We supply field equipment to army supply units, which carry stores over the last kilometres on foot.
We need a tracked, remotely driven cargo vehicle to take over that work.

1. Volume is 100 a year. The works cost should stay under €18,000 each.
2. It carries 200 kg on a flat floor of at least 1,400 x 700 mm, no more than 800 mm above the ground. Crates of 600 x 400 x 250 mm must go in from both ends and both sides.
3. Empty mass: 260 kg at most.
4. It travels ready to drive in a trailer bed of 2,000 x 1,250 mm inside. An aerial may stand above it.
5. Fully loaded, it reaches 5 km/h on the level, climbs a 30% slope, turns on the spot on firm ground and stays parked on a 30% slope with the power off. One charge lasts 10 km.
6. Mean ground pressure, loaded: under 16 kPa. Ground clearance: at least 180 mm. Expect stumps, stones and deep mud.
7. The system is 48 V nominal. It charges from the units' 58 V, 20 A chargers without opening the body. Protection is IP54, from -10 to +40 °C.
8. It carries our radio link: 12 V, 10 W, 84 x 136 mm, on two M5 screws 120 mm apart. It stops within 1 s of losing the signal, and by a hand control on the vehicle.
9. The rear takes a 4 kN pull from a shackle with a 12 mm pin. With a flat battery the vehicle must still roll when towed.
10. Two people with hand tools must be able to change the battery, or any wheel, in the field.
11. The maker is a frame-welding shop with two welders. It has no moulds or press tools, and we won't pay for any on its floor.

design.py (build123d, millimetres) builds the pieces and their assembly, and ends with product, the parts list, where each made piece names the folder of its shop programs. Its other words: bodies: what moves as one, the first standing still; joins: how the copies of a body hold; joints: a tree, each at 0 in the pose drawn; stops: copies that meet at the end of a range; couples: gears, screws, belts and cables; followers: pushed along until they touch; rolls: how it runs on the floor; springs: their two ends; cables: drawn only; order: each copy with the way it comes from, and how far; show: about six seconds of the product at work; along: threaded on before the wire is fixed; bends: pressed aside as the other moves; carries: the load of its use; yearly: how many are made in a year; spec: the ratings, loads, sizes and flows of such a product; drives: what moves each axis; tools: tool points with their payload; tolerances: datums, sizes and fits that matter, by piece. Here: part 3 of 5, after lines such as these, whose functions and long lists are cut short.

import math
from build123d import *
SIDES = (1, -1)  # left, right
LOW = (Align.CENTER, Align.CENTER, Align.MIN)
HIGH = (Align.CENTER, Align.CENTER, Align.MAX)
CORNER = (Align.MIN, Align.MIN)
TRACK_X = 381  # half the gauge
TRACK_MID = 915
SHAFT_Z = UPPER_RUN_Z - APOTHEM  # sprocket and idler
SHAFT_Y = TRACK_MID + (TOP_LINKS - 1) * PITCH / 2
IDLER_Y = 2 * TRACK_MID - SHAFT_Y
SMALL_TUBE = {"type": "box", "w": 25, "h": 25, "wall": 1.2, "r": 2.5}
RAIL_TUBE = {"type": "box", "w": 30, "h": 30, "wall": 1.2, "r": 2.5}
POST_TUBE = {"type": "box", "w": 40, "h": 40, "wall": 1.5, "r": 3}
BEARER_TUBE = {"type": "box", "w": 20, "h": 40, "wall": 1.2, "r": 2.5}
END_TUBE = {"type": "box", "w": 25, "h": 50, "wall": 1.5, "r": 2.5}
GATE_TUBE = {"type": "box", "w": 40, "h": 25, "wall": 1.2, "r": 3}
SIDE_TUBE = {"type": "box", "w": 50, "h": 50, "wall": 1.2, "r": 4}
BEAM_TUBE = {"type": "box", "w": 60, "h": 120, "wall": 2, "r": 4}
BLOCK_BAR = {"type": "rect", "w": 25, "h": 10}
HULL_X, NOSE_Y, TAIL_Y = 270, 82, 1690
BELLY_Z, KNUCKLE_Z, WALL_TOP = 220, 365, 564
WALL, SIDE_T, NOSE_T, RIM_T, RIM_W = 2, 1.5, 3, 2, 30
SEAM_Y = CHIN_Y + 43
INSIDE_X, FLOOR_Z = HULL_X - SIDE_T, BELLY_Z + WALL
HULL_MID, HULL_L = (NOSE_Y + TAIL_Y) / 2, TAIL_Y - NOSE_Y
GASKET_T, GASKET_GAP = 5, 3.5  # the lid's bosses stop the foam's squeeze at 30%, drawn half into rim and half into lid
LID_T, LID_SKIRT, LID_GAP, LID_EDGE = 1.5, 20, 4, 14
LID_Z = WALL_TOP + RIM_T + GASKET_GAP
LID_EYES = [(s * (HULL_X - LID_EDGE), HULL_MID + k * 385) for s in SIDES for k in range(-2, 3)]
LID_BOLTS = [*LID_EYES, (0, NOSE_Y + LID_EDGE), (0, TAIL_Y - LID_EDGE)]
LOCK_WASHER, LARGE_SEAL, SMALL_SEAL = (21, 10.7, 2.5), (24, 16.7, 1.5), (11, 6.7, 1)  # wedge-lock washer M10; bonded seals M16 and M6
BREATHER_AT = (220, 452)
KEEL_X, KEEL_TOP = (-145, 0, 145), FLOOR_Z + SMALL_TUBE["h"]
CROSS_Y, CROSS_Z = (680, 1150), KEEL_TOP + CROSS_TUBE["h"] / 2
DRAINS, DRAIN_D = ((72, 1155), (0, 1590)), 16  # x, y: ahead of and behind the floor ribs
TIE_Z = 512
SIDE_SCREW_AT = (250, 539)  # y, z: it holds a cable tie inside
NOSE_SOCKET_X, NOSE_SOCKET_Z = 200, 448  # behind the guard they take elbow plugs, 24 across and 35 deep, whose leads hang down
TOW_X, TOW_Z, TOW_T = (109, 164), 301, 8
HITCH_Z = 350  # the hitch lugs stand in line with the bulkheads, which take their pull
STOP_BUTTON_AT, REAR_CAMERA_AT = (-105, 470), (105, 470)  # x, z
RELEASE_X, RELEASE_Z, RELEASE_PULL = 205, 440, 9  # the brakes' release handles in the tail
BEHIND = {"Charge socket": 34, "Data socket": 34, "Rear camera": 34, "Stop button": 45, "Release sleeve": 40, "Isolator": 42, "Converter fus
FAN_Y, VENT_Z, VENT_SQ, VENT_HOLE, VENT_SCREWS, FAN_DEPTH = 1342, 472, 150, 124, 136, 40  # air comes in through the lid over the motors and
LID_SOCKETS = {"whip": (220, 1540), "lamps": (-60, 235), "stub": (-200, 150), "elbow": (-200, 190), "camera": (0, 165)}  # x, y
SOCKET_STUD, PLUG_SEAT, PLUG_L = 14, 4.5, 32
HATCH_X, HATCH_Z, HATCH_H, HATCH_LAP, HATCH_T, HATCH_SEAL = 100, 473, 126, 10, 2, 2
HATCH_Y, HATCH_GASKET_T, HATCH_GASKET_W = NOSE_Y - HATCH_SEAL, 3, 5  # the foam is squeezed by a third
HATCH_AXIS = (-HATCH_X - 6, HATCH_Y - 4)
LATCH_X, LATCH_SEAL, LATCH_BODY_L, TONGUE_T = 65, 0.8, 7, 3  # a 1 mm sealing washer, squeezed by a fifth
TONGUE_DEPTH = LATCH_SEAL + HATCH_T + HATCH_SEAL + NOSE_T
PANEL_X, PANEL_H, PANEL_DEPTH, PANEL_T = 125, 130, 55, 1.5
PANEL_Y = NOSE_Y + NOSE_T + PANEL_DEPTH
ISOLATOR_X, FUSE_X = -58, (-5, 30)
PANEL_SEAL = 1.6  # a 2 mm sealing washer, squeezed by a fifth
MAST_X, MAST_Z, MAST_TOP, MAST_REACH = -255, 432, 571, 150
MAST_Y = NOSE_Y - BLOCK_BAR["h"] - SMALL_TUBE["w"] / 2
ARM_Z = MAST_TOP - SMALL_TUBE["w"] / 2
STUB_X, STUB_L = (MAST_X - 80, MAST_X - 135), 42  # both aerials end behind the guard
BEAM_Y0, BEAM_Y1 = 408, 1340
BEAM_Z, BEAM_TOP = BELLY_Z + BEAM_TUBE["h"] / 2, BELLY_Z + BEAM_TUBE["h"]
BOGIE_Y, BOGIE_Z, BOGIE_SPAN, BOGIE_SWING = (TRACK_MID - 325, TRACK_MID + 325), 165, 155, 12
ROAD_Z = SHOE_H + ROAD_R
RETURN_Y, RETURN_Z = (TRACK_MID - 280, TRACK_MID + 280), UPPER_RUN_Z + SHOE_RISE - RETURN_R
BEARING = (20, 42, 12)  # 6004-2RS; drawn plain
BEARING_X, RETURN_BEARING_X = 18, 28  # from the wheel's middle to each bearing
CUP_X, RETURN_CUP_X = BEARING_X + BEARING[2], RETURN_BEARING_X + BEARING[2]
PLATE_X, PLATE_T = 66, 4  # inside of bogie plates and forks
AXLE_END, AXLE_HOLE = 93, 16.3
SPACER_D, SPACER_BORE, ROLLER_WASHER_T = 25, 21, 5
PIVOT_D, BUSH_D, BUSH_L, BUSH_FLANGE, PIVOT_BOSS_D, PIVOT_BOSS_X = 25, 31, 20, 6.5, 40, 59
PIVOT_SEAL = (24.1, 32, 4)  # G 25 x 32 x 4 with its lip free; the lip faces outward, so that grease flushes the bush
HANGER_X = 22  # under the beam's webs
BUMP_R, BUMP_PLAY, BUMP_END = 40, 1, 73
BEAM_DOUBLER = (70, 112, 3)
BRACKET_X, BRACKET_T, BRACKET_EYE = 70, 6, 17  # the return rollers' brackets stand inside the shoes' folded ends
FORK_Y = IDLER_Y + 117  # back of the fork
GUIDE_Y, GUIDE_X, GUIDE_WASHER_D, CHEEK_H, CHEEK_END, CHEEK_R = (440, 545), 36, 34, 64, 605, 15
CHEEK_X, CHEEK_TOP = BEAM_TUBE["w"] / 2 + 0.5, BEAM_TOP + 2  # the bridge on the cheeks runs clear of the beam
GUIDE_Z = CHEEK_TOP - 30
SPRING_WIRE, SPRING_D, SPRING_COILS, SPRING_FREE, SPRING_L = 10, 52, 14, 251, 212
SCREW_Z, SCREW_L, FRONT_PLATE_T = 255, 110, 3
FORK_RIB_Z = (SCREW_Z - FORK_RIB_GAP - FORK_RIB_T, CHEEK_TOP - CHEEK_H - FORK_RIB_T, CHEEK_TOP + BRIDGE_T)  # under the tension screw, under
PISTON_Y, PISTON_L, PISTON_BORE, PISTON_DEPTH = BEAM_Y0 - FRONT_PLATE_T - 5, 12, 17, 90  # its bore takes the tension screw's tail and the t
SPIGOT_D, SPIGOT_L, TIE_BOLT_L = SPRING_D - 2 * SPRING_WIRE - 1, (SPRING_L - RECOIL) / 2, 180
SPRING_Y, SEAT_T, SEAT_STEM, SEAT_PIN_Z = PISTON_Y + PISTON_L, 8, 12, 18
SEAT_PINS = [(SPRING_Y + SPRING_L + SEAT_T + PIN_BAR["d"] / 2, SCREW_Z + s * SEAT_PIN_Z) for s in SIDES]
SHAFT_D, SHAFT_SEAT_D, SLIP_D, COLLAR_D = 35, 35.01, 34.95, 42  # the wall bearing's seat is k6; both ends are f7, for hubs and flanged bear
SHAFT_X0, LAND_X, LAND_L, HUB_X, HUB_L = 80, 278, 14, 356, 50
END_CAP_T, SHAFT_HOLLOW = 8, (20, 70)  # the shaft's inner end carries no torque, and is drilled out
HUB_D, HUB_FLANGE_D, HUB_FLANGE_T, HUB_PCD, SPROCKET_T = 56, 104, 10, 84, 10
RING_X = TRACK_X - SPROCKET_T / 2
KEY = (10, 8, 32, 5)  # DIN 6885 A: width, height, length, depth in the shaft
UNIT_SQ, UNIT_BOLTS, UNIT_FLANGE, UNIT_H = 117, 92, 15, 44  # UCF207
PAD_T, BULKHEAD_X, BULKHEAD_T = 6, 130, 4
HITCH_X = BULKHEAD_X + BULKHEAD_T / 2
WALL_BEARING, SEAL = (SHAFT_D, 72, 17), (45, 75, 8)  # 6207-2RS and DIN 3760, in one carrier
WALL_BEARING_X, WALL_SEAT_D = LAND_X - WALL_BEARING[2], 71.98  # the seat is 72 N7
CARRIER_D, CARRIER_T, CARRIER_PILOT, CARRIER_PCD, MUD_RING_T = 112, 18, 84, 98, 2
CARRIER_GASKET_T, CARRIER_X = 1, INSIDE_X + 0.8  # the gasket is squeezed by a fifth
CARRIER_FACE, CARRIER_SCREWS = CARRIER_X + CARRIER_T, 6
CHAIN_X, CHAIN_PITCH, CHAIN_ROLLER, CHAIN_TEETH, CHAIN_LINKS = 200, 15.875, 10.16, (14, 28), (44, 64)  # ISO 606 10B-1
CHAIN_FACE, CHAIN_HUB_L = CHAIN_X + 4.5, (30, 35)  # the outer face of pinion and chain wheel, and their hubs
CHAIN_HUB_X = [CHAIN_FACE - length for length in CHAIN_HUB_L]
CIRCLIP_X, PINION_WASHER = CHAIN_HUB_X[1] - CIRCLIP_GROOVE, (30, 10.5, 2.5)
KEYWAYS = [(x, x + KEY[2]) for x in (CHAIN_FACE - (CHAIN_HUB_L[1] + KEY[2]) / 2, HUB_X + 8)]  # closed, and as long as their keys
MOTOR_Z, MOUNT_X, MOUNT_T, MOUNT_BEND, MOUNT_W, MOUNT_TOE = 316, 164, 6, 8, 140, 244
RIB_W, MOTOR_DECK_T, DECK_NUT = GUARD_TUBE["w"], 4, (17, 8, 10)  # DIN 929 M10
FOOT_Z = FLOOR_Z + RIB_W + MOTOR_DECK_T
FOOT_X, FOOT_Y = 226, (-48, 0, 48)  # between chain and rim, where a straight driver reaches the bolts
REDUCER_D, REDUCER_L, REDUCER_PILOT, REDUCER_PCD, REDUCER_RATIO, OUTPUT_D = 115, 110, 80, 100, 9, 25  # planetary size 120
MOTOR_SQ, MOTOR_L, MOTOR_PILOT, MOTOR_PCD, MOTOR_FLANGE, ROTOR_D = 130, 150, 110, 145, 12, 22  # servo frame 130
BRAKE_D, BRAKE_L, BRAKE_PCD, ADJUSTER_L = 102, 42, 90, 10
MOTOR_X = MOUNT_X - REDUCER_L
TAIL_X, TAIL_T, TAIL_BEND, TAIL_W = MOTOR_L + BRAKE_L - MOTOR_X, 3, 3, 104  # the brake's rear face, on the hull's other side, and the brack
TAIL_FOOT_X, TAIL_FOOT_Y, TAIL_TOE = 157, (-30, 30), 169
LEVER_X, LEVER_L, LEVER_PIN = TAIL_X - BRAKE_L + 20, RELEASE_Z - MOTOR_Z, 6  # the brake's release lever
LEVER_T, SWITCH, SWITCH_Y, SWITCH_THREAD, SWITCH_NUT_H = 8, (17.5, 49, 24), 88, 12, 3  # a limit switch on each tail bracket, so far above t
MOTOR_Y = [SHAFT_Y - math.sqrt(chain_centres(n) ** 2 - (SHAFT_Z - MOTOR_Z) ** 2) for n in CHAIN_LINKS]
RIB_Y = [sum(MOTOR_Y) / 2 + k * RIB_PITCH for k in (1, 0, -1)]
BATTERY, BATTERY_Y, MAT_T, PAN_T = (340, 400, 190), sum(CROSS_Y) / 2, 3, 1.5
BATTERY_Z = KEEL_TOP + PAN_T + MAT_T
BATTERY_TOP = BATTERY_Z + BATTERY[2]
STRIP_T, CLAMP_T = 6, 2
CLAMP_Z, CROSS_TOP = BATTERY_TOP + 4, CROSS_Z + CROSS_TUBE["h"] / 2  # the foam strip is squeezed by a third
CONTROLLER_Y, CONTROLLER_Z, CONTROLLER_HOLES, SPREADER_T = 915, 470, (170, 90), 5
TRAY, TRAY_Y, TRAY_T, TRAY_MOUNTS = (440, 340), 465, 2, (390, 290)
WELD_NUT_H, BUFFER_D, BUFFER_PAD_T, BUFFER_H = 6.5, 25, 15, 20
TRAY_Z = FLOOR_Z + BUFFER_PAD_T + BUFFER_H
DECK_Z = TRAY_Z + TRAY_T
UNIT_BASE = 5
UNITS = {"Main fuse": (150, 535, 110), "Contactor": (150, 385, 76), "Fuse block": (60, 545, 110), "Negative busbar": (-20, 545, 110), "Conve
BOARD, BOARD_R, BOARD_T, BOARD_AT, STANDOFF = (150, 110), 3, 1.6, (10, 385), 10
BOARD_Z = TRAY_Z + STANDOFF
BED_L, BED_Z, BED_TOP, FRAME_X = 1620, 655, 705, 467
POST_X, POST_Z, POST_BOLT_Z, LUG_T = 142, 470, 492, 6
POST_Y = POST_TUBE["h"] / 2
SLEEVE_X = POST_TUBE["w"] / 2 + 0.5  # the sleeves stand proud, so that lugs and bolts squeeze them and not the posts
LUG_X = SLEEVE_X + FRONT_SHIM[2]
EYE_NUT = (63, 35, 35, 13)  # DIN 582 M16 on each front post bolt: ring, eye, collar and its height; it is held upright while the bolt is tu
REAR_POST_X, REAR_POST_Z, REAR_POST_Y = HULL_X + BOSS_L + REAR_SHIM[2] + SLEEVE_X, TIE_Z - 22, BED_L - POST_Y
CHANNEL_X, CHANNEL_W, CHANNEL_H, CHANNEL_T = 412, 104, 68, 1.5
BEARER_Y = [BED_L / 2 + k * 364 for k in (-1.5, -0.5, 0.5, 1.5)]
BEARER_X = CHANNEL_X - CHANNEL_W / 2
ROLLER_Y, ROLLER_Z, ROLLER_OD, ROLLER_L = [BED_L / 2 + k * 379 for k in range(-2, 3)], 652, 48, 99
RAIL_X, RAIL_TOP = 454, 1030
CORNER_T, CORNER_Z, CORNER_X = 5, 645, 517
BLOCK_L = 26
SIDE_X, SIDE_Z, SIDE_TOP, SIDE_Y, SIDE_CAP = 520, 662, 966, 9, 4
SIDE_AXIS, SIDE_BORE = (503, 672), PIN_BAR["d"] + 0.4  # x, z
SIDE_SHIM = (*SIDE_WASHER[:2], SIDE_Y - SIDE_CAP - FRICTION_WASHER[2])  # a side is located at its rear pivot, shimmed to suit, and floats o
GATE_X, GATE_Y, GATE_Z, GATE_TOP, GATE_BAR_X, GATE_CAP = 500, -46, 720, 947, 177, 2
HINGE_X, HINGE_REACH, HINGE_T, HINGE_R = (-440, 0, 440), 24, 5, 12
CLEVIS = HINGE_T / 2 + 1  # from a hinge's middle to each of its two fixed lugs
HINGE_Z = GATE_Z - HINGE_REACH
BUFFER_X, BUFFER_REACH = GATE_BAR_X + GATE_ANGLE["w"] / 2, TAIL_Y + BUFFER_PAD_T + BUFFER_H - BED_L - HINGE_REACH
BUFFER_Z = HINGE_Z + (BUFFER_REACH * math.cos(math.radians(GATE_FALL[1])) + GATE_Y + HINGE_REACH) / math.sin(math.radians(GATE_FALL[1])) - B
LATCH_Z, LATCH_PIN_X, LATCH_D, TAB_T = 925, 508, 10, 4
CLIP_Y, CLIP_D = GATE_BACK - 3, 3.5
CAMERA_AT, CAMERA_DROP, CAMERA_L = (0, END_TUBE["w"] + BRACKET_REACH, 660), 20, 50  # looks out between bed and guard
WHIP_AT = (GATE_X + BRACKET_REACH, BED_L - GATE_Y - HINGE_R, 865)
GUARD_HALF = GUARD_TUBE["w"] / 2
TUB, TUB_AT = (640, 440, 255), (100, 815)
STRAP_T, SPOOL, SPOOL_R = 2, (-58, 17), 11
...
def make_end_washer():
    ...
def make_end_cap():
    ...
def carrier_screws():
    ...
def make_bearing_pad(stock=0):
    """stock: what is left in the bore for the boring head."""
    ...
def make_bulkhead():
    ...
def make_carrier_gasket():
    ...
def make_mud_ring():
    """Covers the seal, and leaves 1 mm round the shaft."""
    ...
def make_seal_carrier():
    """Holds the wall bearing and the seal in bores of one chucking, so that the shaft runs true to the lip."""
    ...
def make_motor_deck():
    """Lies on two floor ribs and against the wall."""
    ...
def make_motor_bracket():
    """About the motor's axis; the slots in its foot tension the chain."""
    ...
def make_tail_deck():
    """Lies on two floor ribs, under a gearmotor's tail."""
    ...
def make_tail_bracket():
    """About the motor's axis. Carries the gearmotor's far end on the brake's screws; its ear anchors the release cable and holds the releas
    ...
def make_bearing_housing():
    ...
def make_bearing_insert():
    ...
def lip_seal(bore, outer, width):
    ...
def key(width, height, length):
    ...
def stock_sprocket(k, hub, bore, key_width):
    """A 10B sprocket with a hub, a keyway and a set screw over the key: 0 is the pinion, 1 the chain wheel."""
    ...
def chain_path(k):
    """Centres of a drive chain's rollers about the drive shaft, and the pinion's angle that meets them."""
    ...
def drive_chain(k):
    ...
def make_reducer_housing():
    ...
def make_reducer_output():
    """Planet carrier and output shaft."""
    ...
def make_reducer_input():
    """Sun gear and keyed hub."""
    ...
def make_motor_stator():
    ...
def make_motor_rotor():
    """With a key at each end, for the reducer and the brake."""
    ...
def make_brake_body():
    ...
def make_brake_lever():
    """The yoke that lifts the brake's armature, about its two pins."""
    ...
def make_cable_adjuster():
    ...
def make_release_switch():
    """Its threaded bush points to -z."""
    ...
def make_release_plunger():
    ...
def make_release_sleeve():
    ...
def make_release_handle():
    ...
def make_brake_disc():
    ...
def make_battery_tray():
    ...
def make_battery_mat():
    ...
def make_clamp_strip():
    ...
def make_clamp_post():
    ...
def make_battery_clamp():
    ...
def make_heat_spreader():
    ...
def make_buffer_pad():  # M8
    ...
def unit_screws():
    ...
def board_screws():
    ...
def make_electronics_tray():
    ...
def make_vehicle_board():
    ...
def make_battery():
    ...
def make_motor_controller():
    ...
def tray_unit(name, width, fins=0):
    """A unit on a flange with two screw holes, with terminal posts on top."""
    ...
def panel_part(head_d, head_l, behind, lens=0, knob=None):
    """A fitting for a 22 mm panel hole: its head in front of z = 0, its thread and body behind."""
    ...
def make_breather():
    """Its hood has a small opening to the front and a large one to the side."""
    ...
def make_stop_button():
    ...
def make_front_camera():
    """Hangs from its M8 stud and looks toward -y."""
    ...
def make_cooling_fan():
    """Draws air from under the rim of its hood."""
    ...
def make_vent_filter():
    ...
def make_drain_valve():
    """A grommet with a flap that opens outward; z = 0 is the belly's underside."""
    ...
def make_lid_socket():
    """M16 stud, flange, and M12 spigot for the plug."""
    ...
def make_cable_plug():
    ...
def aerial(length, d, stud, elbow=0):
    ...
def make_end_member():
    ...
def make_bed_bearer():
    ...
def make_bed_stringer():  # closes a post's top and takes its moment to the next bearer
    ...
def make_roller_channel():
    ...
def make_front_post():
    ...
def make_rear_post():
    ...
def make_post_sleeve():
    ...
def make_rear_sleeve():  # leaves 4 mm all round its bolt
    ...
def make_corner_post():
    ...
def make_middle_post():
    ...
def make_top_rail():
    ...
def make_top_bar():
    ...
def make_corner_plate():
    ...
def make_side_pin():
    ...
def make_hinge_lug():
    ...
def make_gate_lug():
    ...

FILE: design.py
def make_cargo_tub():
    w, l, h = TUB
    with BuildPart() as tub:
        with BuildSketch():
            RectangleRounded(w - 110, l - 110, 40)
        extrude(amount=h, taper=-10)
        with BuildSketch(Plane.XY.offset(h - 16)):
            RectangleRounded(w, l, 90)
        extrude(amount=16)
        with BuildSketch(Plane.XY.offset(4)):
            RectangleRounded(w - 116, l - 116, 37)
        extrude(amount=h, taper=-10, mode=Mode.SUBTRACT)
    return tub.part

def make_strap():
    """Lashed round the left drop side; x counts from its outer face."""
    top, sill, end = SIDE_TOP, SIDE_Z + SIDE_TUBE["h"], BED_L - SIDE_Y
    with BuildPart() as strap:
        with BuildSketch(Plane.YZ):
            Polygon((430, sill), (580, sill), (810, 772), (1300, 712), (end + 2, 752), (end + 2, 798), (1300, 758), (810, 816), align=None)
            Polygon((1140, top + 2), (1300, 730), (1370, 740), (1350, 880), (1230, top + 2), align=None)
        extrude(amount=STRAP_T)
        with BuildSketch(Plane(RATCHET * Rot(90, 0, 0))):  # wound on the ratchet's spool
            with Locations(SPOOL):
                Circle(SPOOL[1] + 0.5)
                Circle(SPOOL_R, mode=Mode.SUBTRACT)
        extrude(amount=22, both=True)
        with Locations((0, 1185, top)):
            Box(27, 90, 2, align=(Align.MAX, Align.CENTER, Align.MIN))
        with Locations((0, end, 775)):
            Box(27, 2, 46, align=(Align.MAX, Align.MIN, Align.CENTER))
    return strap.part


def make_ratchet():
    with BuildPart() as ratchet:
        with BuildSketch(Plane.XZ):
            add(outline((-85, 0), (85, 0), (85, 14, 6), (-40, 34, 14), (-85, 30, 12)))
        extrude(amount=29, both=True)
        with Locations((0, 0, 3)):
            Box(200, 52, 40, align=LOW, mode=Mode.SUBTRACT)
        with Locations((SPOOL[0], 0, 0)):
            Box(60, 52, 3, align=LOW, mode=Mode.SUBTRACT)
        with BuildSketch(Plane.XZ):
            with Locations(SPOOL):
                Circle(SPOOL_R)
            with Locations((70, 9)):
                Circle(4)
        extrude(amount=27, both=True)
    return ratchet.part


# ================================================================ standard parts

HEXAGON = {6: (10, 4, 5.2, 7), 8: (13, 5.3, 6.8, 9.2), 10: (16, 6.4, 8.4, 11.4), 12: (18, 7.5, 10.8, 14.4), 16: (24, 10, 14.8, 19.6)}  # across flats; head, nut and lock nut high
WASHER = {5: (5.3, 10, 1), 6: (6.4, 12, 1.6), 8: (8.4, 16, 1.6), 10: (10.5, 20, 2), 12: (13, 24, 2.5), 16: (17, 30, 3)}


def hexagon(flats, high, bore=0):
    with BuildPart() as part:
        with BuildSketch():
            RegularPolygon(flats / 2, 6, major_radius=False)
        extrude(amount=high)
        add(turned((bore / 2, 0), (flats / 2, 0), (flats * 0.6, flats * 0.075), (flats * 0.6, high - flats * 0.075), (flats / 2, high), (bore / 2, high)), mode=Mode.INTERSECT)
    return part.part


def hex_bolt(d, length):
    with BuildPart() as bolt:
        add(hexagon(*HEXAGON[d][:2]))
        Cylinder(d / 2, length, align=HIGH)
    return bolt.part


def lock_nut(d):
    flats, _, high, overall = HEXAGON[d]
    with BuildPart() as nut:
        add(hexagon(flats, high, d))
        add(turned((d / 2, high), (0.47 * flats, high), (0.4 * flats, overall), (d / 2, overall)))
    return nut.part


def washer(d):
    return ring(WASHER[d][1], WASHER[d][0], WASHER[d][2])


def cap_screw(d, length):
    with BuildPart() as screw:
        Cylinder({5: 8.5, 6: 10, 8: 13, 10: 16}[d] / 2, d, align=LOW)
        Cylinder(d / 2, length, align=HIGH)
        with BuildSketch(Plane.XY.offset(d)):
            RegularPolygon(0.4 * d, 6, major_radius=False)
        extrude(amount=-0.55 * d, mode=Mode.SUBTRACT)
    return screw.part


def pan_screw(d, length, head, high, point=0.1):
    return turned((0, -length), (d / 2 - min(point / 2, d / 2 - 0.5), -length), (d / 2, point - length), (d / 2, 0), (head / 2, 0), (head / 2, high, high / 2), (0, high))


def set_screw(d, length):
    return turned((0, -length), (d / 2 - 0.6, -length), (d / 2, 0.6 - length), (d / 2, 0), (0, 0))


def eye_bolt(d, length, outer, inner, collar, high):
    """DIN 580; the eye lies in the y-z plane."""
    with BuildPart() as bolt:
        Cylinder(d / 2, length, align=HIGH)
        Cone(collar / 2, collar / 2 - 3, high, align=LOW)
        with Locations(Pos(0, 0, outer / 2 + 1) * Rot(0, 90, 0)):
            Torus((outer + inner) / 4, (outer - inner) / 4)
    return bolt.part


def make_eye_nut():
    """The eye lies in the y-z plane."""
    outer, inner, collar, high = EYE_NUT
    with BuildPart() as nut:
        Cone(collar / 2, collar / 2 - 3, high, align=LOW)
        with Locations(Pos(0, 0, high + inner / 2) * Rot(0, 90, 0)):
            Torus((outer + inner) / 4, (outer - inner) / 4)
        split(bisect_by=Plane.XY)
        Cylinder(8, high + 4, align=LOW, mode=Mode.SUBTRACT)  # M16
    return nut.part


def rubber_buffer(tapped=0):
    """On an M8 stud; tapped: the depth of an M8 thread in its top."""
    top = [(4, BUFFER_H), (4, BUFFER_H - tapped)] if tapped else []
    return turned((0, -10), (4, -10), (4, 0), (BUFFER_D / 2, 0), (BUFFER_D / 2, BUFFER_H), *top, (0, BUFFER_H - tapped))


def hinge_half(fixed):
    """Half of a weld-on lift-off hinge about z; the fixed half is the lower one and has the pin."""
    with BuildPart() as half:
        with BuildSketch():
            Circle(4.5)
            if fixed:
                Rectangle(4, 6, align=(Align.CENTER, Align.MIN))
            else:
                Rectangle(16, 2, align=CORNER)
        extrude(amount=-20 if fixed else 20)
        Cylinder(2.5 if fixed else 2.55, 12 if fixed else 14, align=LOW, mode=Mode.ADD if fixed else Mode.SUBTRACT)
    return half.part


def make_latch_body():
    return turned((5.05, -LATCH_BODY_L), (8, -LATCH_BODY_L), (8, 0), (11, 0), (10, 3), (5.05, 3))


def make_latch_wing():
    """Wing and spindle of the quarter-turn latch; the tongue sits on its square."""
    with BuildPart() as wing:
        add(turned((0, -TONGUE_DEPTH), (6.5, -TONGUE_DEPTH), (6.5, -LATCH_BODY_L - 0.1), (5, -LATCH_BODY_L - 0.1), (5, 3.1), (6, 3.1), (5, 10), (0, 10)))
        with Locations((0, 0, -TONGUE_DEPTH)):
            Box(7, 7, TONGUE_T - 0.3, align=HIGH)
            Cylinder(2.5, 16, mode=Mode.SUBTRACT)  # M5
        with BuildSketch(Plane.XZ):
            add(outline((-5, 5), (5, 5), (16, 14, 3), (11, 21, 3), (0, 11), (-11, 21, 3), (-16, 14, 3)))
        extrude(amount=1.5, both=True)
    return wing.part


def make_latch_tongue():
    """The latch's cam; its ramp draws the hatch onto the gasket."""
    with BuildPart() as tongue:
        with BuildSketch(Pos(13, 0)):
            SlotOverall(44, 18)
        extrude(amount=TONGUE_T)
        top = tongue.faces().sort_by(Axis.Z)[-1]
        chamfer(top.edges(), 6, 2, reference=top)
        Box(7.3, 7.3, TONGUE_T, align=LOW, mode=Mode.SUBTRACT)
    return tongue.part


# ================================================================ where the pieces stand

X, Y, Z = Vector(1, 0, 0), Vector(0, 1, 0), Vector(0, 0, 1)
FLIP = Rot(0, 180, 0)
ENDS = (Location(), Pos(0, BED_L, 0) * Rot(0, 0, 180))  # front and rear of the bed, and its left and right side
BOGIES = [(s, y) for s in SIDES for y in BOGIE_Y]
ROAD_WHEELS = [(s, y + k * BOGIE_SPAN, ROAD_Z) for s, y in BOGIES for k in (-1, 1)]
IDLERS = [(s, IDLER_Y, SHAFT_Z) for s in SIDES]
RETURN_ROLLERS = [(s, y, RETURN_Z) for s in SIDES for y in RETURN_Y]
WHEELS = ROAD_WHEELS + IDLERS + RETURN_ROLLERS
BED_ROLLERS = [(s, y) for s in SIDES for y in ROLLER_Y]
CLIPS = [(s, y) for s in SIDES for y in (CLIP_Y, BED_L - CLIP_Y)]
PANEL_HOLES = {  # each fitting's hole, and the sheet's thickness there
    **{name: (at_y(s * NOSE_SOCKET_X, NOSE_Y, NOSE_SOCKET_Z, -1), NOSE_T) for name, s in zip(("Charge socket-1", "Data socket-1"), SIDES)},
    **{name: (at_y(x, TAIL_Y, z), WALL) for name, (x, z) in (("Rear camera-1", REAR_CAMERA_AT), ("Stop button-1", STOP_BUTTON_AT))},
    **{f"Release sleeve-{k}": (at_y(-s * RELEASE_X, TAIL_Y, RELEASE_Z), WALL) for k, s in enumerate(SIDES, 1)},
    **{name: (at_y(x, PANEL_Y - PANEL_T, HATCH_Z, -1), PANEL_T) for name, x in zip(("Isolator-1", "Converter fuse-1", "Charge fuse-1"), (ISOLATOR_X, *FUSE_X))},
    "Breather-1": (Pos(*BREATHER_AT, LID_Z + LID_T), LID_T)}
FITTINGS = {name: place * Pos(0, 0, PANEL_SEAL) for name, (place, _) in PANEL_HOLES.items()}
RELEASES = [FITTINGS[f"Release sleeve-{k}"] for k in (1, 2)]
SOCKET_Z = LID_Z + LID_T + LARGE_SEAL[2]
VENTS = [(Pos(0, FAN_Y, LID_Z + LID_T), LID_T), (at_y(0, TAIL_Y, VENT_Z), WALL)]
FEET = [(s * x, y + along, t) for s, y in zip(SIDES, MOTOR_Y) for x, holes, t in ((FOOT_X, FOOT_Y, MOUNT_T), (-TAIL_FOOT_X, TAIL_FOOT_Y, TAIL_T)) for along in holes]  # x, y, the foot's thickness
SHELLS = [(wheel, RETURN_BEARING_X if wheel in RETURN_ROLLERS else BEARING_X) for wheel in WHEELS]
NUT_Y, THIN_NUT_H, STEM_Y = PISTON_Y - WASHER[16][2], 8, SPRING_Y + SPRING_L + SEAT_T + SEAT_STEM
LATCH = at_y(LATCH_X, HATCH_Y - HATCH_T - LATCH_SEAL, HATCH_Z, -1)


def frame(origin, x_dir, z_dir):
    return Plane(origin, x_dir=x_dir, z_dir=z_dir).location


def up(z):
    return Pos(0, 0, z)


def pair(place, z):
    """Two places on an axis, z to each side, that face away from each other."""
    return [place * up(z), place * FLIP * up(z)]


def on_track(s, y, z):
    return at_x(TRACK_X, y, z, s)


def on_shaft(x, s, way=at_x):
    return way(x, SHAFT_Y, SHAFT_Z, s)


def on_motor(x, s, way=at_x):
    return way(x, MOTOR_Y[SIDES.index(s)], MOTOR_Z, s)


def on_tail(x, s):
    """On a gearmotor's axis, beyond the middle of the hull."""
    return on_motor(-x, s, to_x)


SWITCHES = [on_tail(TAIL_X + TAIL_T, s) * Pos(0, SWITCH_Y) for s in SIDES]


def on_pinion(x, s):
    return on_motor(x, s) * Rot(0, 0, s * chain_path(SIDES.index(s))[1])


def on_wall(depth, s):
    return to_x(INSIDE_X - depth, CONTROLLER_Y, CONTROLLER_Z, s)


def radial(place, r, z):
    """A screw that points down at the axis of the place."""
    return place * Pos(0, r, z) * Rot(-90, 0, 0)


def in_guard(x, z, angle, s=1):
    along, across = polar(1, angle), polar(1, angle + 90)
    return frame((s * x, -GUARD_HALF, z), (s * across[0], 0, across[1]), (s * along[0], 0, along[1]))


def copies(part, places):
    return [place * part for place in places]


if __name__ == "__main__":
    nut8, nut12, nut16, block, thin_nut16 = lock_nut(8), lock_nut(12), lock_nut(16), make_steel_block(), hexagon(24, THIN_NUT_H, 16)
    lock_washer, cap_y = ring(*LOCK_WASHER), (SIDE_Y, BED_L - SIDE_Y + SIDE_CAP)
    bearings, side_pivots = [p for wheel, x in SHELLS for p in pair(on_track(*wheel), x)], [at_y(s * SIDE_AXIS[0], cap_y[1] + SIDE_SHIM[2], SIDE_AXIS[1]) for s in SIDES]
    half_rail, half_small, half_side = RAIL_TUBE["w"] / 2, SMALL_TUBE["w"] / 2, SIDE_TUBE["w"] / 2
    sill_y, sill_z, sill_top = GATE_Y + GATE_TUBE["w"] / 2, GATE_Z + GATE_TUBE["h"] / 2, GATE_Z + GATE_TUBE["h"]
    assembly = Compound(children=[
        Pos() * make_hull_belly(),  # Hull belly-1
        Pos() * make_hull_nose(),  # Hull nose-1
        *copies(make_hull_side(), [plate_at(INSIDE_X, SIDE_T, s) for s in SIDES]),  # Hull side
        Pos(0, HULL_MID, WALL_TOP) * make_hull_rim(),  # Hull rim-1
        *copies(make_cross_tube(), [at_x(BEAM_TUBE["w"] / 2 + BEAM_DOUBLER[2] - TRACK_X, y, CROSS_Z) for y in CROSS_Y]),  # Cross tube
        *copies(make_floor_rib(), [at_x(-INSIDE_X, y, FLOOR_Z + RIB_W / 2) for y in RIB_Y]),  # Floor rib
        *copies(make_keel_rib(), [at_y(x, SEAM_Y, KEEL_TOP - half_small) for x in KEEL_X]),  # Keel rib
        at_x(-INSIDE_X, REAR_POST_Y, TIE_Z) * make_rear_tie(),  # Rear tie-1
        *copies(make_bulkhead(), [plate_at(BULKHEAD_X, BULKHEAD_T, s, SHAFT_Y, SHAFT_Z) for s in SIDES]),  # Bulkhead
        *copies(make_bearing_pad(), [plate_at(INSIDE_X - PAD_T, PAD_T, s, SHAFT_Y, SHAFT_Z) for s in SIDES]),  # Bearing pad
        *copies(make_motor_deck(), [Pos(0, y, FLOOR_Z + RIB_W) * Rot(0, 0, 90 - 90 * s) for s, y in zip(SIDES, MOTOR_Y)]),  # Motor deck
        *copies(make_tail_deck(), [Pos(0, y, FLOOR_Z + RIB_W) * Rot(0, 0, 90 + 90 * s) for s, y in zip(SIDES, MOTOR_Y)]),  # Tail deck
        *copies(hexagon(*DECK_NUT), [Pos(x, y, FLOOR_Z + RIB_W - DECK_NUT[1]) for x, y, _ in FEET]),  # Deck nut
        *copies(make_threaded_boss(), [at_x(HULL_X, REAR_POST_Y, TIE_Z, s) for s in SIDES]),  # Threaded boss
        *copies(make_tow_lug(), [frame((s * x - TOW_T / 2, NOSE_Y + KNUCKLE_Z - TOW_Z, TOW_Z), Z - Y, X) for s in SIDES for x in TOW_X] + [frame((s * HITCH_X - TOW_T / 2, TAIL_Y, HITCH_Z), -Z, X) for s in SIDES]),  # Tow lug
        *copies(make_post_lug(), [frame((s * POST_X + x, NOSE_Y, POST_BOLT_Z), Z, X) for s in SIDES for x in (LUG_X, -LUG_X - LUG_T)]),  # Post lug
        Pos(0, PANEL_Y, HATCH_Z) * make_switch_panel(),  # Switch panel-1
        Pos(MAST_X, MAST_Y, MAST_Z) * make_aerial_mast(),  # Aerial mast-1
        frame((MAST_X, MAST_Y, ARM_Z), Z, -X) * make_aerial_arm(),  # Aerial arm-1
        *copies(block, [Pos(MAST_X, NOSE_Y - BLOCK_BAR["h"] / 2, MAST_Z + z) for z in (10, 75)]),  # Steel block
        Pos(0, BATTERY_Y, KEEL_TOP) * make_battery_tray(),  # Battery tray-1
        *copies(make_lid_boss(), [Pos(x, y, LID_Z) for x, y in LID_BOLTS]),  # Lid boss
        *copies(make_clamp_post(), [Pos(0, y, CLAMP_Z) for y in CROSS_Y]),  # Clamp post
        *copies(make_buffer_pad(), [Pos(x, TRAY_Y + y, FLOOR_Z) for x, y in square_of(*TRAY_MOUNTS)] + [at_y(s * BUFFER_X, TAIL_Y, BUFFER_Z) for s in SIDES]),  # Buffer pad
        *copies(rubber_buffer(), [at_y(s * BUFFER_X, TAIL_Y + BUFFER_PAD_T, BUFFER_Z) for s in SIDES]),  # Gate buffer
        *copies(make_drain_valve(), [Pos(x, y, BELLY_Z) for x, y in DRAINS]),  # Drain valve
        Pos(0, HULL_MID, LID_Z - (GASKET_GAP + GASKET_T) / 2) * make_lid_gasket(),  # Lid gasket-1
        Pos(0, HULL_MID, LID_Z + LID_T) * FLIP * make_lid(),  # Lid-1
        *copies(lock_washer, [Pos(x, y, LID_Z + LID_T) for x, y in LID_BOLTS]),  # Lock washer
        *copies(eye_bolt(10, 17, 45, 25, 25, 8), [Pos(x, y, LID_Z + LID_T + LOCK_WASHER[2]) * Rot(0, 0, 90) for x, y in LID_EYES]),  # Lid eye bolt
        *copies(hex_bolt(10, 16), [Pos(x, y, LID_Z + LID_T + LOCK_WASHER[2]) for x, y in LID_BOLTS[len(LID_EYES):]]),  # Lid bolt
        at_y(0, HATCH_Y, HATCH_Z, -1) * make_hatch(),  # Hatch-1
        at_y(0, NOSE_Y, HATCH_Z, -1) * make_hatch_gasket(),  # Hatch gasket-1
        *copies(hinge_half(True), [Pos(*HATCH_AXIS, HATCH_Z + z) for z in (-36, 24)]),  # Hatch hinge knuckle
        *copies(hinge_half(False), [Pos(*HATCH_AXIS, HATCH_Z + z) for z in (-36, 24)]),  # Hatch hinge leaf
        LATCH * make_latch_body(),  # Latch body-1
        LATCH * make_latch_wing(),  # Latch wing-1
        LATCH * up(-LATCH_SEAL) * ring(22, 16, 1),  # Latch seal-1
        LATCH * FLIP * up(LATCH_SEAL + HATCH_T) * hexagon(20, 4, 16),  # Latch nut-1
        LATCH * up(-TONGUE_DEPTH - TONGUE_T) * make_latch_tongue(),  # Latch tongue-1
        LATCH * FLIP * up(TONGUE_DEPTH + TONGUE_T) * washer(5),  # Latch washer-1
        LATCH * FLIP * up(TONGUE_DEPTH + TONGUE_T + WASHER[5][2]) * cap_screw(5, 10),  # Latch screw with thread lock-1

        *copies(make_track_beam(), [at_y(s * TRACK_X, BEAM_Y0, BEAM_Z) for s in SIDES]),  # Track beam
        *copies(make_beam_doubler(), [to_x(TRACK_X - BEAM_TUBE["w"] / 2, y, BEAM_Z, s) for s in SIDES for y in CROSS_Y]),  # Beam doubler
        *copies(make_beam_cap(), [at_y(s * TRACK_X, BEAM_Y1, BEAM_Z) for s in SIDES]),  # Beam cap
        *copies(make_beam_front_plate(), [at_y(s * TRACK_X, BEAM_Y0, BEAM_Z, -1) for s in SIDES]),  # Beam front plate
        *copies(make_seat_pin(), [on_track(s, y, z) * up(-BEAM_TUBE["w"] / 2) for s in SIDES for y, z in SEAT_PINS]),  # Seat pin
        *copies(make_bogie_hanger(), [p * Rot(0, 0, 180) for s, y in BOGIES for p in pair(on_track(s, y, BELLY_Z), HANGER_X)]),  # Bogie hanger
        *copies(make_pivot_boss(), [on_track(s, y, BOGIE_Z) for s, y in BOGIES]),  # Pivot boss
        *copies(make_bump_bar(), [on_track(s, y, BOGIE_Z + BUMP_R) * up(-BUMP_END) for s, y in BOGIES]),  # Bump bar
        *copies(make_pivot_bush(), [p for s, y in BOGIES for p in pair(on_track(s, y, BOGIE_Z), PIVOT_BOSS_X)]),  # Pivot bush
        *copies(lip_seal(*PIVOT_SEAL), [p * FLIP for s, y in BOGIES for p in pair(on_track(s, y, BOGIE_Z), PIVOT_BOSS_X + BUSH_FLANGE - 0.3)]),  # Pivot seal
        *copies(make_pivot_pin(), [on_track(s, y, BOGIE_Z) for s, y in BOGIES]),  # Pivot pin
        *copies(make_grease_nipple(), [on_track(s, y, BOGIE_Z) * up(AXLE_END) for s, y in BOGIES]),  # Grease nipple
        *copies(make_bogie_plate(), [p for s, y in BOGIES for p in pair(on_track(s, y, BOGIE_Z), PLATE_X)]),  # Bogie plate
        *copies(nut16, [p for s, y in BOGIES for p in pair(on_track(s, y, BOGIE_Z), PLATE_X + PLATE_T)]),  # Pivot nut
        *copies(make_road_wheel(), [on_track(*w) for w in ROAD_WHEELS]),  # Road wheel
        *copies(make_idler(), [on_track(*w) for w in IDLERS]),  # Idler
        *copies(make_return_roller(), [on_track(*w) for w in RETURN_ROLLERS]),  # Return roller
        *copies(make_bearing_shell(), bearings),  # Bearing shell
        *copies(ring(27, BEARING[0], BEARING[2]), bearings),  # Bearing inner ring
        *copies(ring(BEARING[1], 27.6, BEARING[2]), bearings),  # Bearing outer ring
        *copies(make_wheel_axle(), [on_track(*w) for w in ROAD_WHEELS + IDLERS]),  # Wheel axle
        *copies(make_axle_spacer(), [p for w in ROAD_WHEELS + IDLERS for p in pair(on_track(*w), CUP_X)]),  # Axle spacer
        *copies(nut16, [p for w in ROAD_WHEELS + IDLERS for p in pair(on_track(*w), PLATE_X + PLATE_T)]),  # Axle nut
        *copies(make_roller_bracket(), [frame((s * (TRACK_X - BRACKET_X - BRACKET_T / 2) - way * BRACKET_T / 2, y, RETURN_Z), Y * way, X * way) for s in SIDES for y, way in zip(RETURN_Y, SIDES)]),  # Roller bracket
        *copies(make_stub_axle(), [on_track(*w) for w in RETURN_ROLLERS]),  # Stub axle
        *copies(make_bearing_spacer(), [on_track(*w) * up(-RETURN_BEARING_X) for w in RETURN_ROLLERS]),  # Bearing spacer
        *copies(make_roller_washer(), [on_track(*w) * up(RETURN_CUP_X) for w in RETURN_ROLLERS]),  # Roller washer
        *copies(nut12, [on_track(*w) * up(RETURN_CUP_X + ROLLER_WASHER_T) for w in RETURN_ROLLERS]),  # Roller nut
        *copies(make_idler_fork(), [Pos(s * TRACK_X, y, z) for s, y, z in IDLERS]),  # Idler fork
        *copies(make_fork_rib(), [Pos(s * TRACK_X, FORK_Y, z) for s in SIDES for z in FORK_RIB_Z]),  # Fork rib
        *copies(make_fork_cheek(), [plate_at(TRACK_X + x, PLATE_T, s, FORK_Y, GUIDE_Z) for s in SIDES for x in (CHEEK_X, -CHEEK_X - PLATE_T)]),  # Fork cheek
        *copies(make_fork_bridge(), [Pos(s * TRACK_X, FORK_Y, CHEEK_TOP) for s in SIDES]),  # Fork bridge
        *copies(make_guide_sleeve(), [on_track(s, y, GUIDE_Z) * up(-GUIDE_X) for s in SIDES for y in GUIDE_Y]),  # Guide sleeve
        *copies(make_end_washer(), [p for s in SIDES for y in GUIDE_Y for p in pair(on_track(s, y, GUIDE_Z), GUIDE_X)]),  # End washer
        *copies(hex_bolt(12, 100), [on_track(s, y, GUIDE_Z) * up(GUIDE_X + PLATE_T) for s in SIDES for y in GUIDE_Y]),  # Guide bolt
        *copies(nut12, [on_track(s, y, GUIDE_Z) * FLIP * up(GUIDE_X + PLATE_T) for s in SIDES for y in GUIDE_Y]),  # Guide nut
        *copies(hex_bolt(16, SCREW_L), [at_y(s * TRACK_X, FORK_Y - PLATE_T, SCREW_Z, -1) for s in SIDES]),  # Tension screw
        *copies(hexagon(24, HEXAGON[16][2], 16), [at_y(s * TRACK_X, NUT_Y, SCREW_Z, -1) for s in SIDES]),  # Tension nut
        *copies(thin_nut16, [at_y(s * TRACK_X, y, SCREW_Z, way) for s in SIDES for y, way in ((FORK_Y, 1), (NUT_Y - HEXAGON[16][2], -1))]),  # Tension lock nut
        *copies(washer(16), [at_y(s * TRACK_X, NUT_Y, SCREW_Z) for s in SIDES]),  # Tension washer
        *copies(make_spring_piston(), [at_y(s * TRACK_X, PISTON_Y, SCREW_Z) for s in SIDES]),  # Spring piston
        *copies(make_recoil_spring(), [at_y(s * TRACK_X, SPRING_Y, SCREW_Z) for s in SIDES]),  # Recoil spring
        *copies(make_spring_seat(), [at_y(s * TRACK_X, SPRING_Y + SPRING_L, SCREW_Z) for s in SIDES]),  # Spring seat
        *copies(cap_screw(10, TIE_BOLT_L), [at_y(s * TRACK_X, PISTON_Y + PISTON_DEPTH, SCREW_Z, -1) for s in SIDES]),  # Tie bolt
        *copies(washer(10), [at_y(s * TRACK_X, STEM_Y, SCREW_Z) for s in SIDES]),  # Tie washer
        *copies(lock_nut(10), [at_y(s * TRACK_X, STEM_Y + WASHER[10][2], SCREW_Z) for s in SIDES]),  # Tie nut
        *copies(make_steel_track(), [Pos(s * TRACK_X, TRACK_MID, 0) for s in SIDES]),  # Steel track

        *copies(make_bearing_housing(), [on_shaft(BULKHEAD_X, s, to_x) for s in SIDES]),  # Flanged bearing housing
        *copies(make_bearing_insert(), [on_shaft(BULKHEAD_X, s, to_x) for s in SIDES]),  # Flanged bearing insert

        *copies(set_screw(6, 8), [radial(on_shaft(BULKHEAD_X, s, to_x), SLIP_D / 2 + 8, UNIT_H - 5) for s in SIDES]),  # Bearing set screw
        *copies(washer(12), [on_shaft(BULKHEAD_X - UNIT_FLANGE, s, to_x) * Pos(p) for s in SIDES for p in square_of(UNIT_BOLTS)]),  # Bearing washer
        *copies(hex_bolt(12, 40), [on_shaft(BULKHEAD_X - UNIT_FLANGE - WASHER[12][2], s, to_x) * Pos(p) for s in SIDES for p in square_of(UNIT_BOLTS)]),  # Bulkhead bearing bolt
        *copies(nut12, [on_shaft(BULKHEAD_X + BULKHEAD_T, s) * Pos(p) for s in SIDES for p in square_of(UNIT_BOLTS)]),  # Bulkhead nut
        *copies(make_carrier_gasket(), [on_shaft(INSIDE_X, s) for s in SIDES]),  # Carrier gasket
        *copies(make_seal_carrier(), [on_shaft(CARRIER_X, s) for s in SIDES]),  # Seal carrier
        *copies(ring(47, WALL_BEARING[0], WALL_BEARING[2]), [on_shaft(WALL_BEARING_X, s) for s in SIDES]),  # Wall bearing inner ring
        *copies(ring(WALL_BEARING[1], 47.6, WALL_BEARING[2]), [on_shaft(WALL_BEARING_X, s) for s in SIDES]),  # Wall bearing outer ring
        *copies(lip_seal(*SEAL), [on_shaft(CARRIER_FACE - SEAL[2], s) for s in SIDES]),  # Shaft seal
        *copies(make_mud_ring(), [on_shaft(CARRIER_FACE, s) for s in SIDES]),  # Mud ring
        *copies(cap_screw(6, 30), [on_shaft(CARRIER_FACE + MUD_RING_T, s) * Pos(p) for s in SIDES for p in carrier_screws()]),  # Carrier screw with thread lock
        *copies(make_drive_shaft(), [on_shaft(0, s) for s in SIDES]),  # Drive shaft
        *copies(key(*KEY[:3]), [on_shaft(end - KEY[2] / 2, s) * Pos(0, SHAFT_D / 2 - KEY[3]) for s in SIDES for _, end in KEYWAYS]),  # Key
        *copies(make_shaft_spacer(), [on_shaft(CHAIN_FACE, s) for s in SIDES]),  # Shaft spacer
        *copies(stock_sprocket(1, 64, SHAFT_D, KEY[0]), [on_shaft(CHAIN_HUB_X[1], s) for s in SIDES]),  # Chain wheel
        *copies(make_circlip(), [on_shaft(CIRCLIP_X, s) for s in SIDES]),  # Circlip
        *copies(stock_sprocket(0, 52, OUTPUT_D, 8), [on_pinion(CHAIN_HUB_X[0], s) for s in SIDES]),  # Chain pinion
        *copies(ring(*PINION_WASHER), [on_pinion(CHAIN_FACE, s) for s in SIDES]),  # Pinion washer
        *copies(hex_bolt(10, 20), [on_pinion(CHAIN_FACE + PINION_WASHER[2], s) for s in SIDES]),  # Pinion bolt with thread lock
        *copies(set_screw(6, 10), [radial(place(CHAIN_HUB_X[k], s), d / 2 + 13, 12) for s in SIDES for k, place, d in ((1, on_shaft, SHAFT_D), (0, on_pinion, OUTPUT_D))]),  # Hub set screw with thread lock
        at_x(CHAIN_X, SHAFT_Y, SHAFT_Z) * drive_chain(0),  # Left drive chain-1
        at_x(-CHAIN_X, SHAFT_Y, SHAFT_Z) * drive_chain(1),  # Right drive chain-1
        *copies(make_sprocket_hub(), [on_shaft(HUB_X, s) for s in SIDES]),  # Sprocket hub
        *copies(make_track_sprocket(), [on_shaft(RING_X, s) for s in SIDES]),  # Track sprocket
        *copies(hex_bolt(8, 20), [on_shaft(RING_X + SPROCKET_T, s) * Pos(p) for s in SIDES for p in circle_of(HUB_PCD, 6)]),  # Sprocket bolt with thread lock
        *copies(make_end_cap(), [on_shaft(HUB_X + HUB_L, s) for s in SIDES]),  # End cap
        *copies(hex_bolt(12, 25), [on_shaft(HUB_X + HUB_L + END_CAP_T, s) for s in SIDES]),  # Shaft end bolt with thread lock
        *copies(make_motor_bracket(), [on_motor(MOUNT_X, s) for s in SIDES]),  # Motor bracket
        *copies(make_tail_bracket(), [on_tail(TAIL_X, s) for s in SIDES]),  # Tail bracket
        *copies(lock_washer, [Pos(x, y, FOOT_Z + t) for x, y, t in FEET]),  # Lock washer
        *copies(hex_bolt(10, 25), [Pos(x, y, FOOT_Z + t + LOCK_WASHER[2]) for x, y, t in FEET]),  # Foot bolt
        *copies(make_reducer_housing(), [on_motor(MOUNT_X, s) for s in SIDES]),  # Reducer housing
        *copies(make_reducer_output(), [on_pinion(MOUNT_X, s) for s in SIDES]),  # Reducer output
        *copies(make_reducer_input(), [on_motor(MOUNT_X, s) for s in SIDES]),  # Reducer input
        *copies(hex_bolt(10, 20), [on_motor(MOUNT_X + MOUNT_T, s) * Pos(p) for s in SIDES for p in circle_of(REDUCER_PCD, 4, 45)]),  # Reducer bolt with thread lock
        *copies(make_motor_stator(), [on_motor(MOTOR_X, s) for s in SIDES]),  # Motor stator
        *copies(make_motor_rotor(), [on_motor(MOTOR_X, s) for s in SIDES]),  # Motor rotor
        *copies(cap_screw(8, 25), [on_motor(MOTOR_X - MOTOR_FLANGE, s, to_x) * Pos(p) for s in SIDES for p in circle_of(MOTOR_PCD, 4, 45)]),  # Motor screw with thread lock
        *copies(make_brake_body(), [on_motor(MOTOR_X - MOTOR_L, s, to_x) for s in SIDES]),  # Brake body
        *copies(make_brake_disc(), [on_motor(MOTOR_X - MOTOR_L, s, to_x) for s in SIDES]),  # Brake disc
        *copies(make_brake_lever(), [on_tail(LEVER_X, s) for s in SIDES]),  # Brake lever
        *copies(cap_screw(5, 55), [on_tail(TAIL_X + TAIL_T, s) * Pos(p) for s in SIDES for p in circle_of(BRAKE_PCD, 3, 30)]),  # Brake screw with thread lock
        *copies(make_cable_adjuster(), [on_tail(TAIL_X + TAIL_T, s) * Pos(0, LEVER_L) for s in SIDES]),  # Cable adjuster
        *copies(hexagon(10, 3, 6), [on_tail(TAIL_X, s) * Pos(0, LEVER_L) * FLIP for s in SIDES]),  # Adjuster nut
        *copies(make_release_switch(), SWITCHES),  # Release switch
        *copies(make_release_plunger(), SWITCHES),  # Release plunger
        *copies(hexagon(17, SWITCH_NUT_H, 12), [place * FLIP * up(TAIL_T) for place in SWITCHES]),  # Switch nut
        *copies(make_release_sleeve(), RELEASES),  # Release sleeve
        *copies(make_release_handle(), RELEASES),  # Release handle

        Pos(0, BATTERY_Y, BATTERY_Z - MAT_T) * make_battery_mat(),  # Battery mat-1
        Pos(0, BATTERY_Y, BATTERY_Z) * make_battery(),  # Battery-1
        Pos(0, BATTERY_Y, (BATTERY_TOP + CLAMP_Z - STRIP_T) / 2) * make_clamp_strip(),  # Clamp strip-1
        Pos(0, BATTERY_Y, CLAMP_Z) * make_battery_clamp(),  # Battery clamp-1
        *copies(lock_washer, [Pos(0, y, CLAMP_Z + CLAMP_T) for y in CROSS_Y]),  # Lock washer
        *copies(hex_bolt(10, 16), [Pos(0, y, CLAMP_Z + CLAMP_T + LOCK_WASHER[2]) for y in CROSS_Y]),  # Clamp bolt
        *copies(make_heat_spreader(), [on_wall(0, s) for s in SIDES]),  # Heat spreader
        *copies(make_motor_controller(), [on_wall(SPREADER_T, s) for s in SIDES]),  # Motor controller
        *copies(ring(*SMALL_SEAL), [on_wall(-SIDE_T, s) * Pos(p) * FLIP for s in SIDES for p in square_of(*CONTROLLER_HOLES)]),  # Small bonded seal
        *copies(pan_screw(6, 25, 10.5, 3.3), [on_wall(-SIDE_T - SMALL_SEAL[2], s) * Pos(p) * FLIP for s in SIDES for p in square_of(*CONTROLLER_HOLES)]),  # Controller screw
        *copies(lock_nut(6), [on_wall(SPREADER_T + UNIT_BASE, s) * Pos(p) for s in SIDES for p in square_of(*CONTROLLER_HOLES)]),  # Controller nut
        *copies(ring(*SMALL_SEAL), [at_x(HULL_X, *SIDE_SCREW_AT, s) for s in SIDES]),  # Small bonded seal
        *copies(pan_screw(6, 12, 10.5, 3.3), [at_x(HULL_X + SMALL_SEAL[2], *SIDE_SCREW_AT, s) for s in SIDES]),  # Side screw
        *copies(lock_nut(6), [to_x(INSIDE_X, *SIDE_SCREW_AT, s) for s in SIDES]),  # Side nut
        *copies(rubber_buffer(10), [Pos(x, TRAY_Y + y, TRAY_Z - BUFFER_H) for x, y in square_of(*TRAY_MOUNTS)]),  # Tray buffer
        Pos(0, TRAY_Y, TRAY_Z) * make_electronics_tray(),  # Electronics tray-1
        *copies(hex_bolt(8, 10), [Pos(x, TRAY_Y + y, DECK_Z) for x, y in square_of(*TRAY_MOUNTS)]),  # Tray bolt with thread lock
        *copies(turned((2.5, -0.9), (3.2, -0.9), (3.2, 0), (4.35, 0), (4.35, 2), (2.5, 2)), [Pos(x, y, TRAY_Z) * FLIP for x, y in unit_screws()]),  # Clinch nut
        *copies(cap_screw(5, 10), [Pos(x, y, DECK_Z + UNIT_BASE) for x, y in unit_screws()]),  # Unit screw with thread lock
        Pos(*UNITS["Main fuse"][:2], DECK_Z) * tray_unit("Main fuse", 40),  # Main fuse-1
        Pos(*UNITS["Contactor"][:2], DECK_Z) * tray_unit("Contactor", 54),  # Contactor-1
        Pos(*UNITS["Fuse block"][:2], DECK_Z) * tray_unit("Fuse block", 60),  # Fuse block-1
        Pos(*UNITS["Negative busbar"][:2], DECK_Z) * tray_unit("Negative busbar", 30),  # Negative busbar-1
        Pos(*UNITS["Converter"][:2], DECK_Z) * tray_unit("Converter", 76, 9),  # Converter-1
        Pos(*UNITS["Radio"][:2], DECK_Z) * tray_unit("Radio", 84, 9),  # Radio-1
        *copies(ring(4.2, 3, STANDOFF), [Pos(x, y, TRAY_Z) for x, y in board_screws()]),  # Standoff
        Pos(*BOARD_AT, BOARD_Z) * make_vehicle_board(),  # Vehicle board-1
        *copies(pan_screw(3, 6, 5.6, 2.4), [Pos(x, y, BOARD_Z + BOARD_T) for x, y in board_screws()]),  # Board screw with thread lock
        FITTINGS["Charge socket-1"] * panel_part(30, 7.5, BEHIND["Charge socket"], lens=16),  # Charge socket-1
        FITTINGS["Data socket-1"] * panel_part(28, 7.5, BEHIND["Data socket"], lens=16),  # Data socket-1
        FITTINGS["Rear camera-1"] * panel_part(30, 9, BEHIND["Rear camera"], lens=16),  # Rear camera-1
        Pos(CAMERA_AT) * FLIP * make_front_camera(),  # Front camera-1
        FITTINGS["Stop button-1"] * make_stop_button(),  # Stop button-1
        FITTINGS["Isolator-1"] * panel_part(52, 12, BEHIND["Isolator"], knob=(10, 44, 18)),  # Isolator-1
        FITTINGS["Converter fuse-1"] * panel_part(28, 18, BEHIND["Converter fuse"]),  # Converter fuse-1
        FITTINGS["Charge fuse-1"] * panel_part(28, 18, BEHIND["Charge fuse"]),  # Charge fuse-1
        FITTINGS["Breather-1"] * make_breather(),  # Breather-1
        *copies(ring(28, 22, 2), [place for place, _ in PANEL_HOLES.values()]),  # Panel seal
        *copies(hexagon(27, 6, 22), [place * FLIP * up(t) for place, t in PANEL_HOLES.values()]),  # Panel nut
        VENTS[0][0] * make_cooling_fan(),  # Cooling fan-1
        VENTS[1][0] * make_vent_filter(),  # Vent filter-1
        *copies(cap_screw(5, 10), [place * FLIP * Pos(x, y, t) for place, t in VENTS for x, y in square_of(VENT_SCREWS)]),  # Vent screw with nylon patch
        *copies(ring(*LARGE_SEAL), [Pos(x, y, LID_Z + LID_T) for x, y in LID_SOCKETS.values()]),  # Large bonded seal
        *copies(make_lid_socket(), [Pos(x, y, SOCKET_Z) for x, y in LID_SOCKETS.values()]),  # Lid socket
        *copies(make_cable_plug(), [Pos(x, y, SOCKET_Z + PLUG_SEAT) for x, y in LID_SOCKETS.values()]),  # Cable plug
        *copies(thin_nut16, [Pos(x, y, LID_Z) * FLIP for x, y in LID_SOCKETS.values()]),  # Socket nut
        at_y(STUB_X[0], MAST_Y - half_small, ARM_Z, -1) * aerial(STUB_L, 13, 33),  # Stub aerial-1
        at_y(STUB_X[1], MAST_Y - half_small, ARM_Z, -1) * aerial(STUB_L, 13, 33, 50),  # Elbow aerial-1
        Pos(WHIP_AT) * aerial(400, 5, 13),  # Whip aerial-1
        *copies(hexagon(13, 4, 8), [at_y(x, MAST_Y + half_small, ARM_Z) for x in STUB_X] + [Pos(WHIP_AT) * FLIP * up(HINGE_T), Pos(CAMERA_AT) * up(HINGE_T)]),  # Aerial nut

        *copies(make_end_member(), [e * at_x(-FRAME_X, END_TUBE["w"] / 2, (BED_Z + BED_TOP) / 2) for e in ENDS]),  # End member
        *copies(make_roller_channel(), [e * Pos(CHANNEL_X, BED_L / 2, BED_TOP) for e in ENDS]),  # Roller channel
        *copies(make_bed_bearer(), [at_x(-BEARER_X, y, BED_TOP - BEARER_TUBE["h"] / 2) for y in BEARER_Y]),  # Bed bearer
        *copies(make_bed_stringer(), [e * at_y(s * way * x, END_TUBE["w"], BED_Z + POST_TUBE["h"] / 2) for e, x, way in zip(ENDS, (POST_X, REAR_POST_X), SIDES) for s in SIDES]),  # Bed stringer
        *copies(make_front_post(), [Pos(s * POST_X, POST_Y, POST_Z) for s in SIDES]),  # Front post
        *copies(make_rear_post(), [Pos(s * REAR_POST_X, REAR_POST_Y, REAR_POST_Z) for s in SIDES]),  # Rear post
        *copies(make_post_sleeve(), [at_x(POST_X - SLEEVE_X, POST_Y, POST_BOLT_Z, s) for s in SIDES]),  # Post sleeve
        *copies(make_rear_sleeve(), [at_x(REAR_POST_X - SLEEVE_X, REAR_POST_Y, TIE_Z, s) for s in SIDES]),  # Rear sleeve
        *copies(make_corner_post(), [frame((s * RAIL_X, y, BED_TOP), way, Z) for s in SIDES for y, way in ((half_rail, Y), (BED_L - half_rail, -Y))]),  # Corner post
        *copies(make_middle_post(), [Pos(s * RAIL_X, BED_L / 2, BED_TOP) for s in SIDES]),  # Middle post
        *copies(make_top_rail(), [frame((s * RAIL_X, half_rail, RAIL_TOP - half_rail), -Z, Y) for s in SIDES]),  # Top rail
        *copies(make_top_bar(), [e * frame((half_rail - RAIL_X, 0, RAIL_TOP), -Z, X) for e in ENDS]),  # Top bar
        *copies(make_corner_plate(), [at_y(0, y + (CORNER_T if s > 0 else 0), 0, -s) for s in SIDES for y in (-CORNER_T, BED_L)]),  # Corner plate
        *copies(block, [at_x(SIDE_X - 2 * half_small - BLOCK_L, y, LATCH_Z, s) for s in SIDES for y in (half_rail, BED_L - half_rail)]),  # Steel block
        *copies(block, [at_x(2 * SIDE_AXIS[0] - SIDE_X - BLOCK_L, y, BED_Z - BLOCK_BAR["h"] / 2, s) for s in SIDES for y in (half_small, BED_L - half_small)]),  # Steel block
        *copies(make_side_pin(), [at_y(s * SIDE_AXIS[0], -CORNER_T, SIDE_AXIS[1]) for s in SIDES]),  # Side pin
        *copies(make_hinge_lug(), [e * frame((x + k, 0, HINGE_Z), Z, X) for e in ENDS for x in HINGE_X for k in (CLEVIS, -CLEVIS - HINGE_T)]),  # Hinge lug
        *copies(make_gate_lug(), [e * frame((x - HINGE_T / 2, -HINGE_REACH, GATE_Z), -Y, X) for e in ENDS for x in HINGE_X]),  # Gate lug
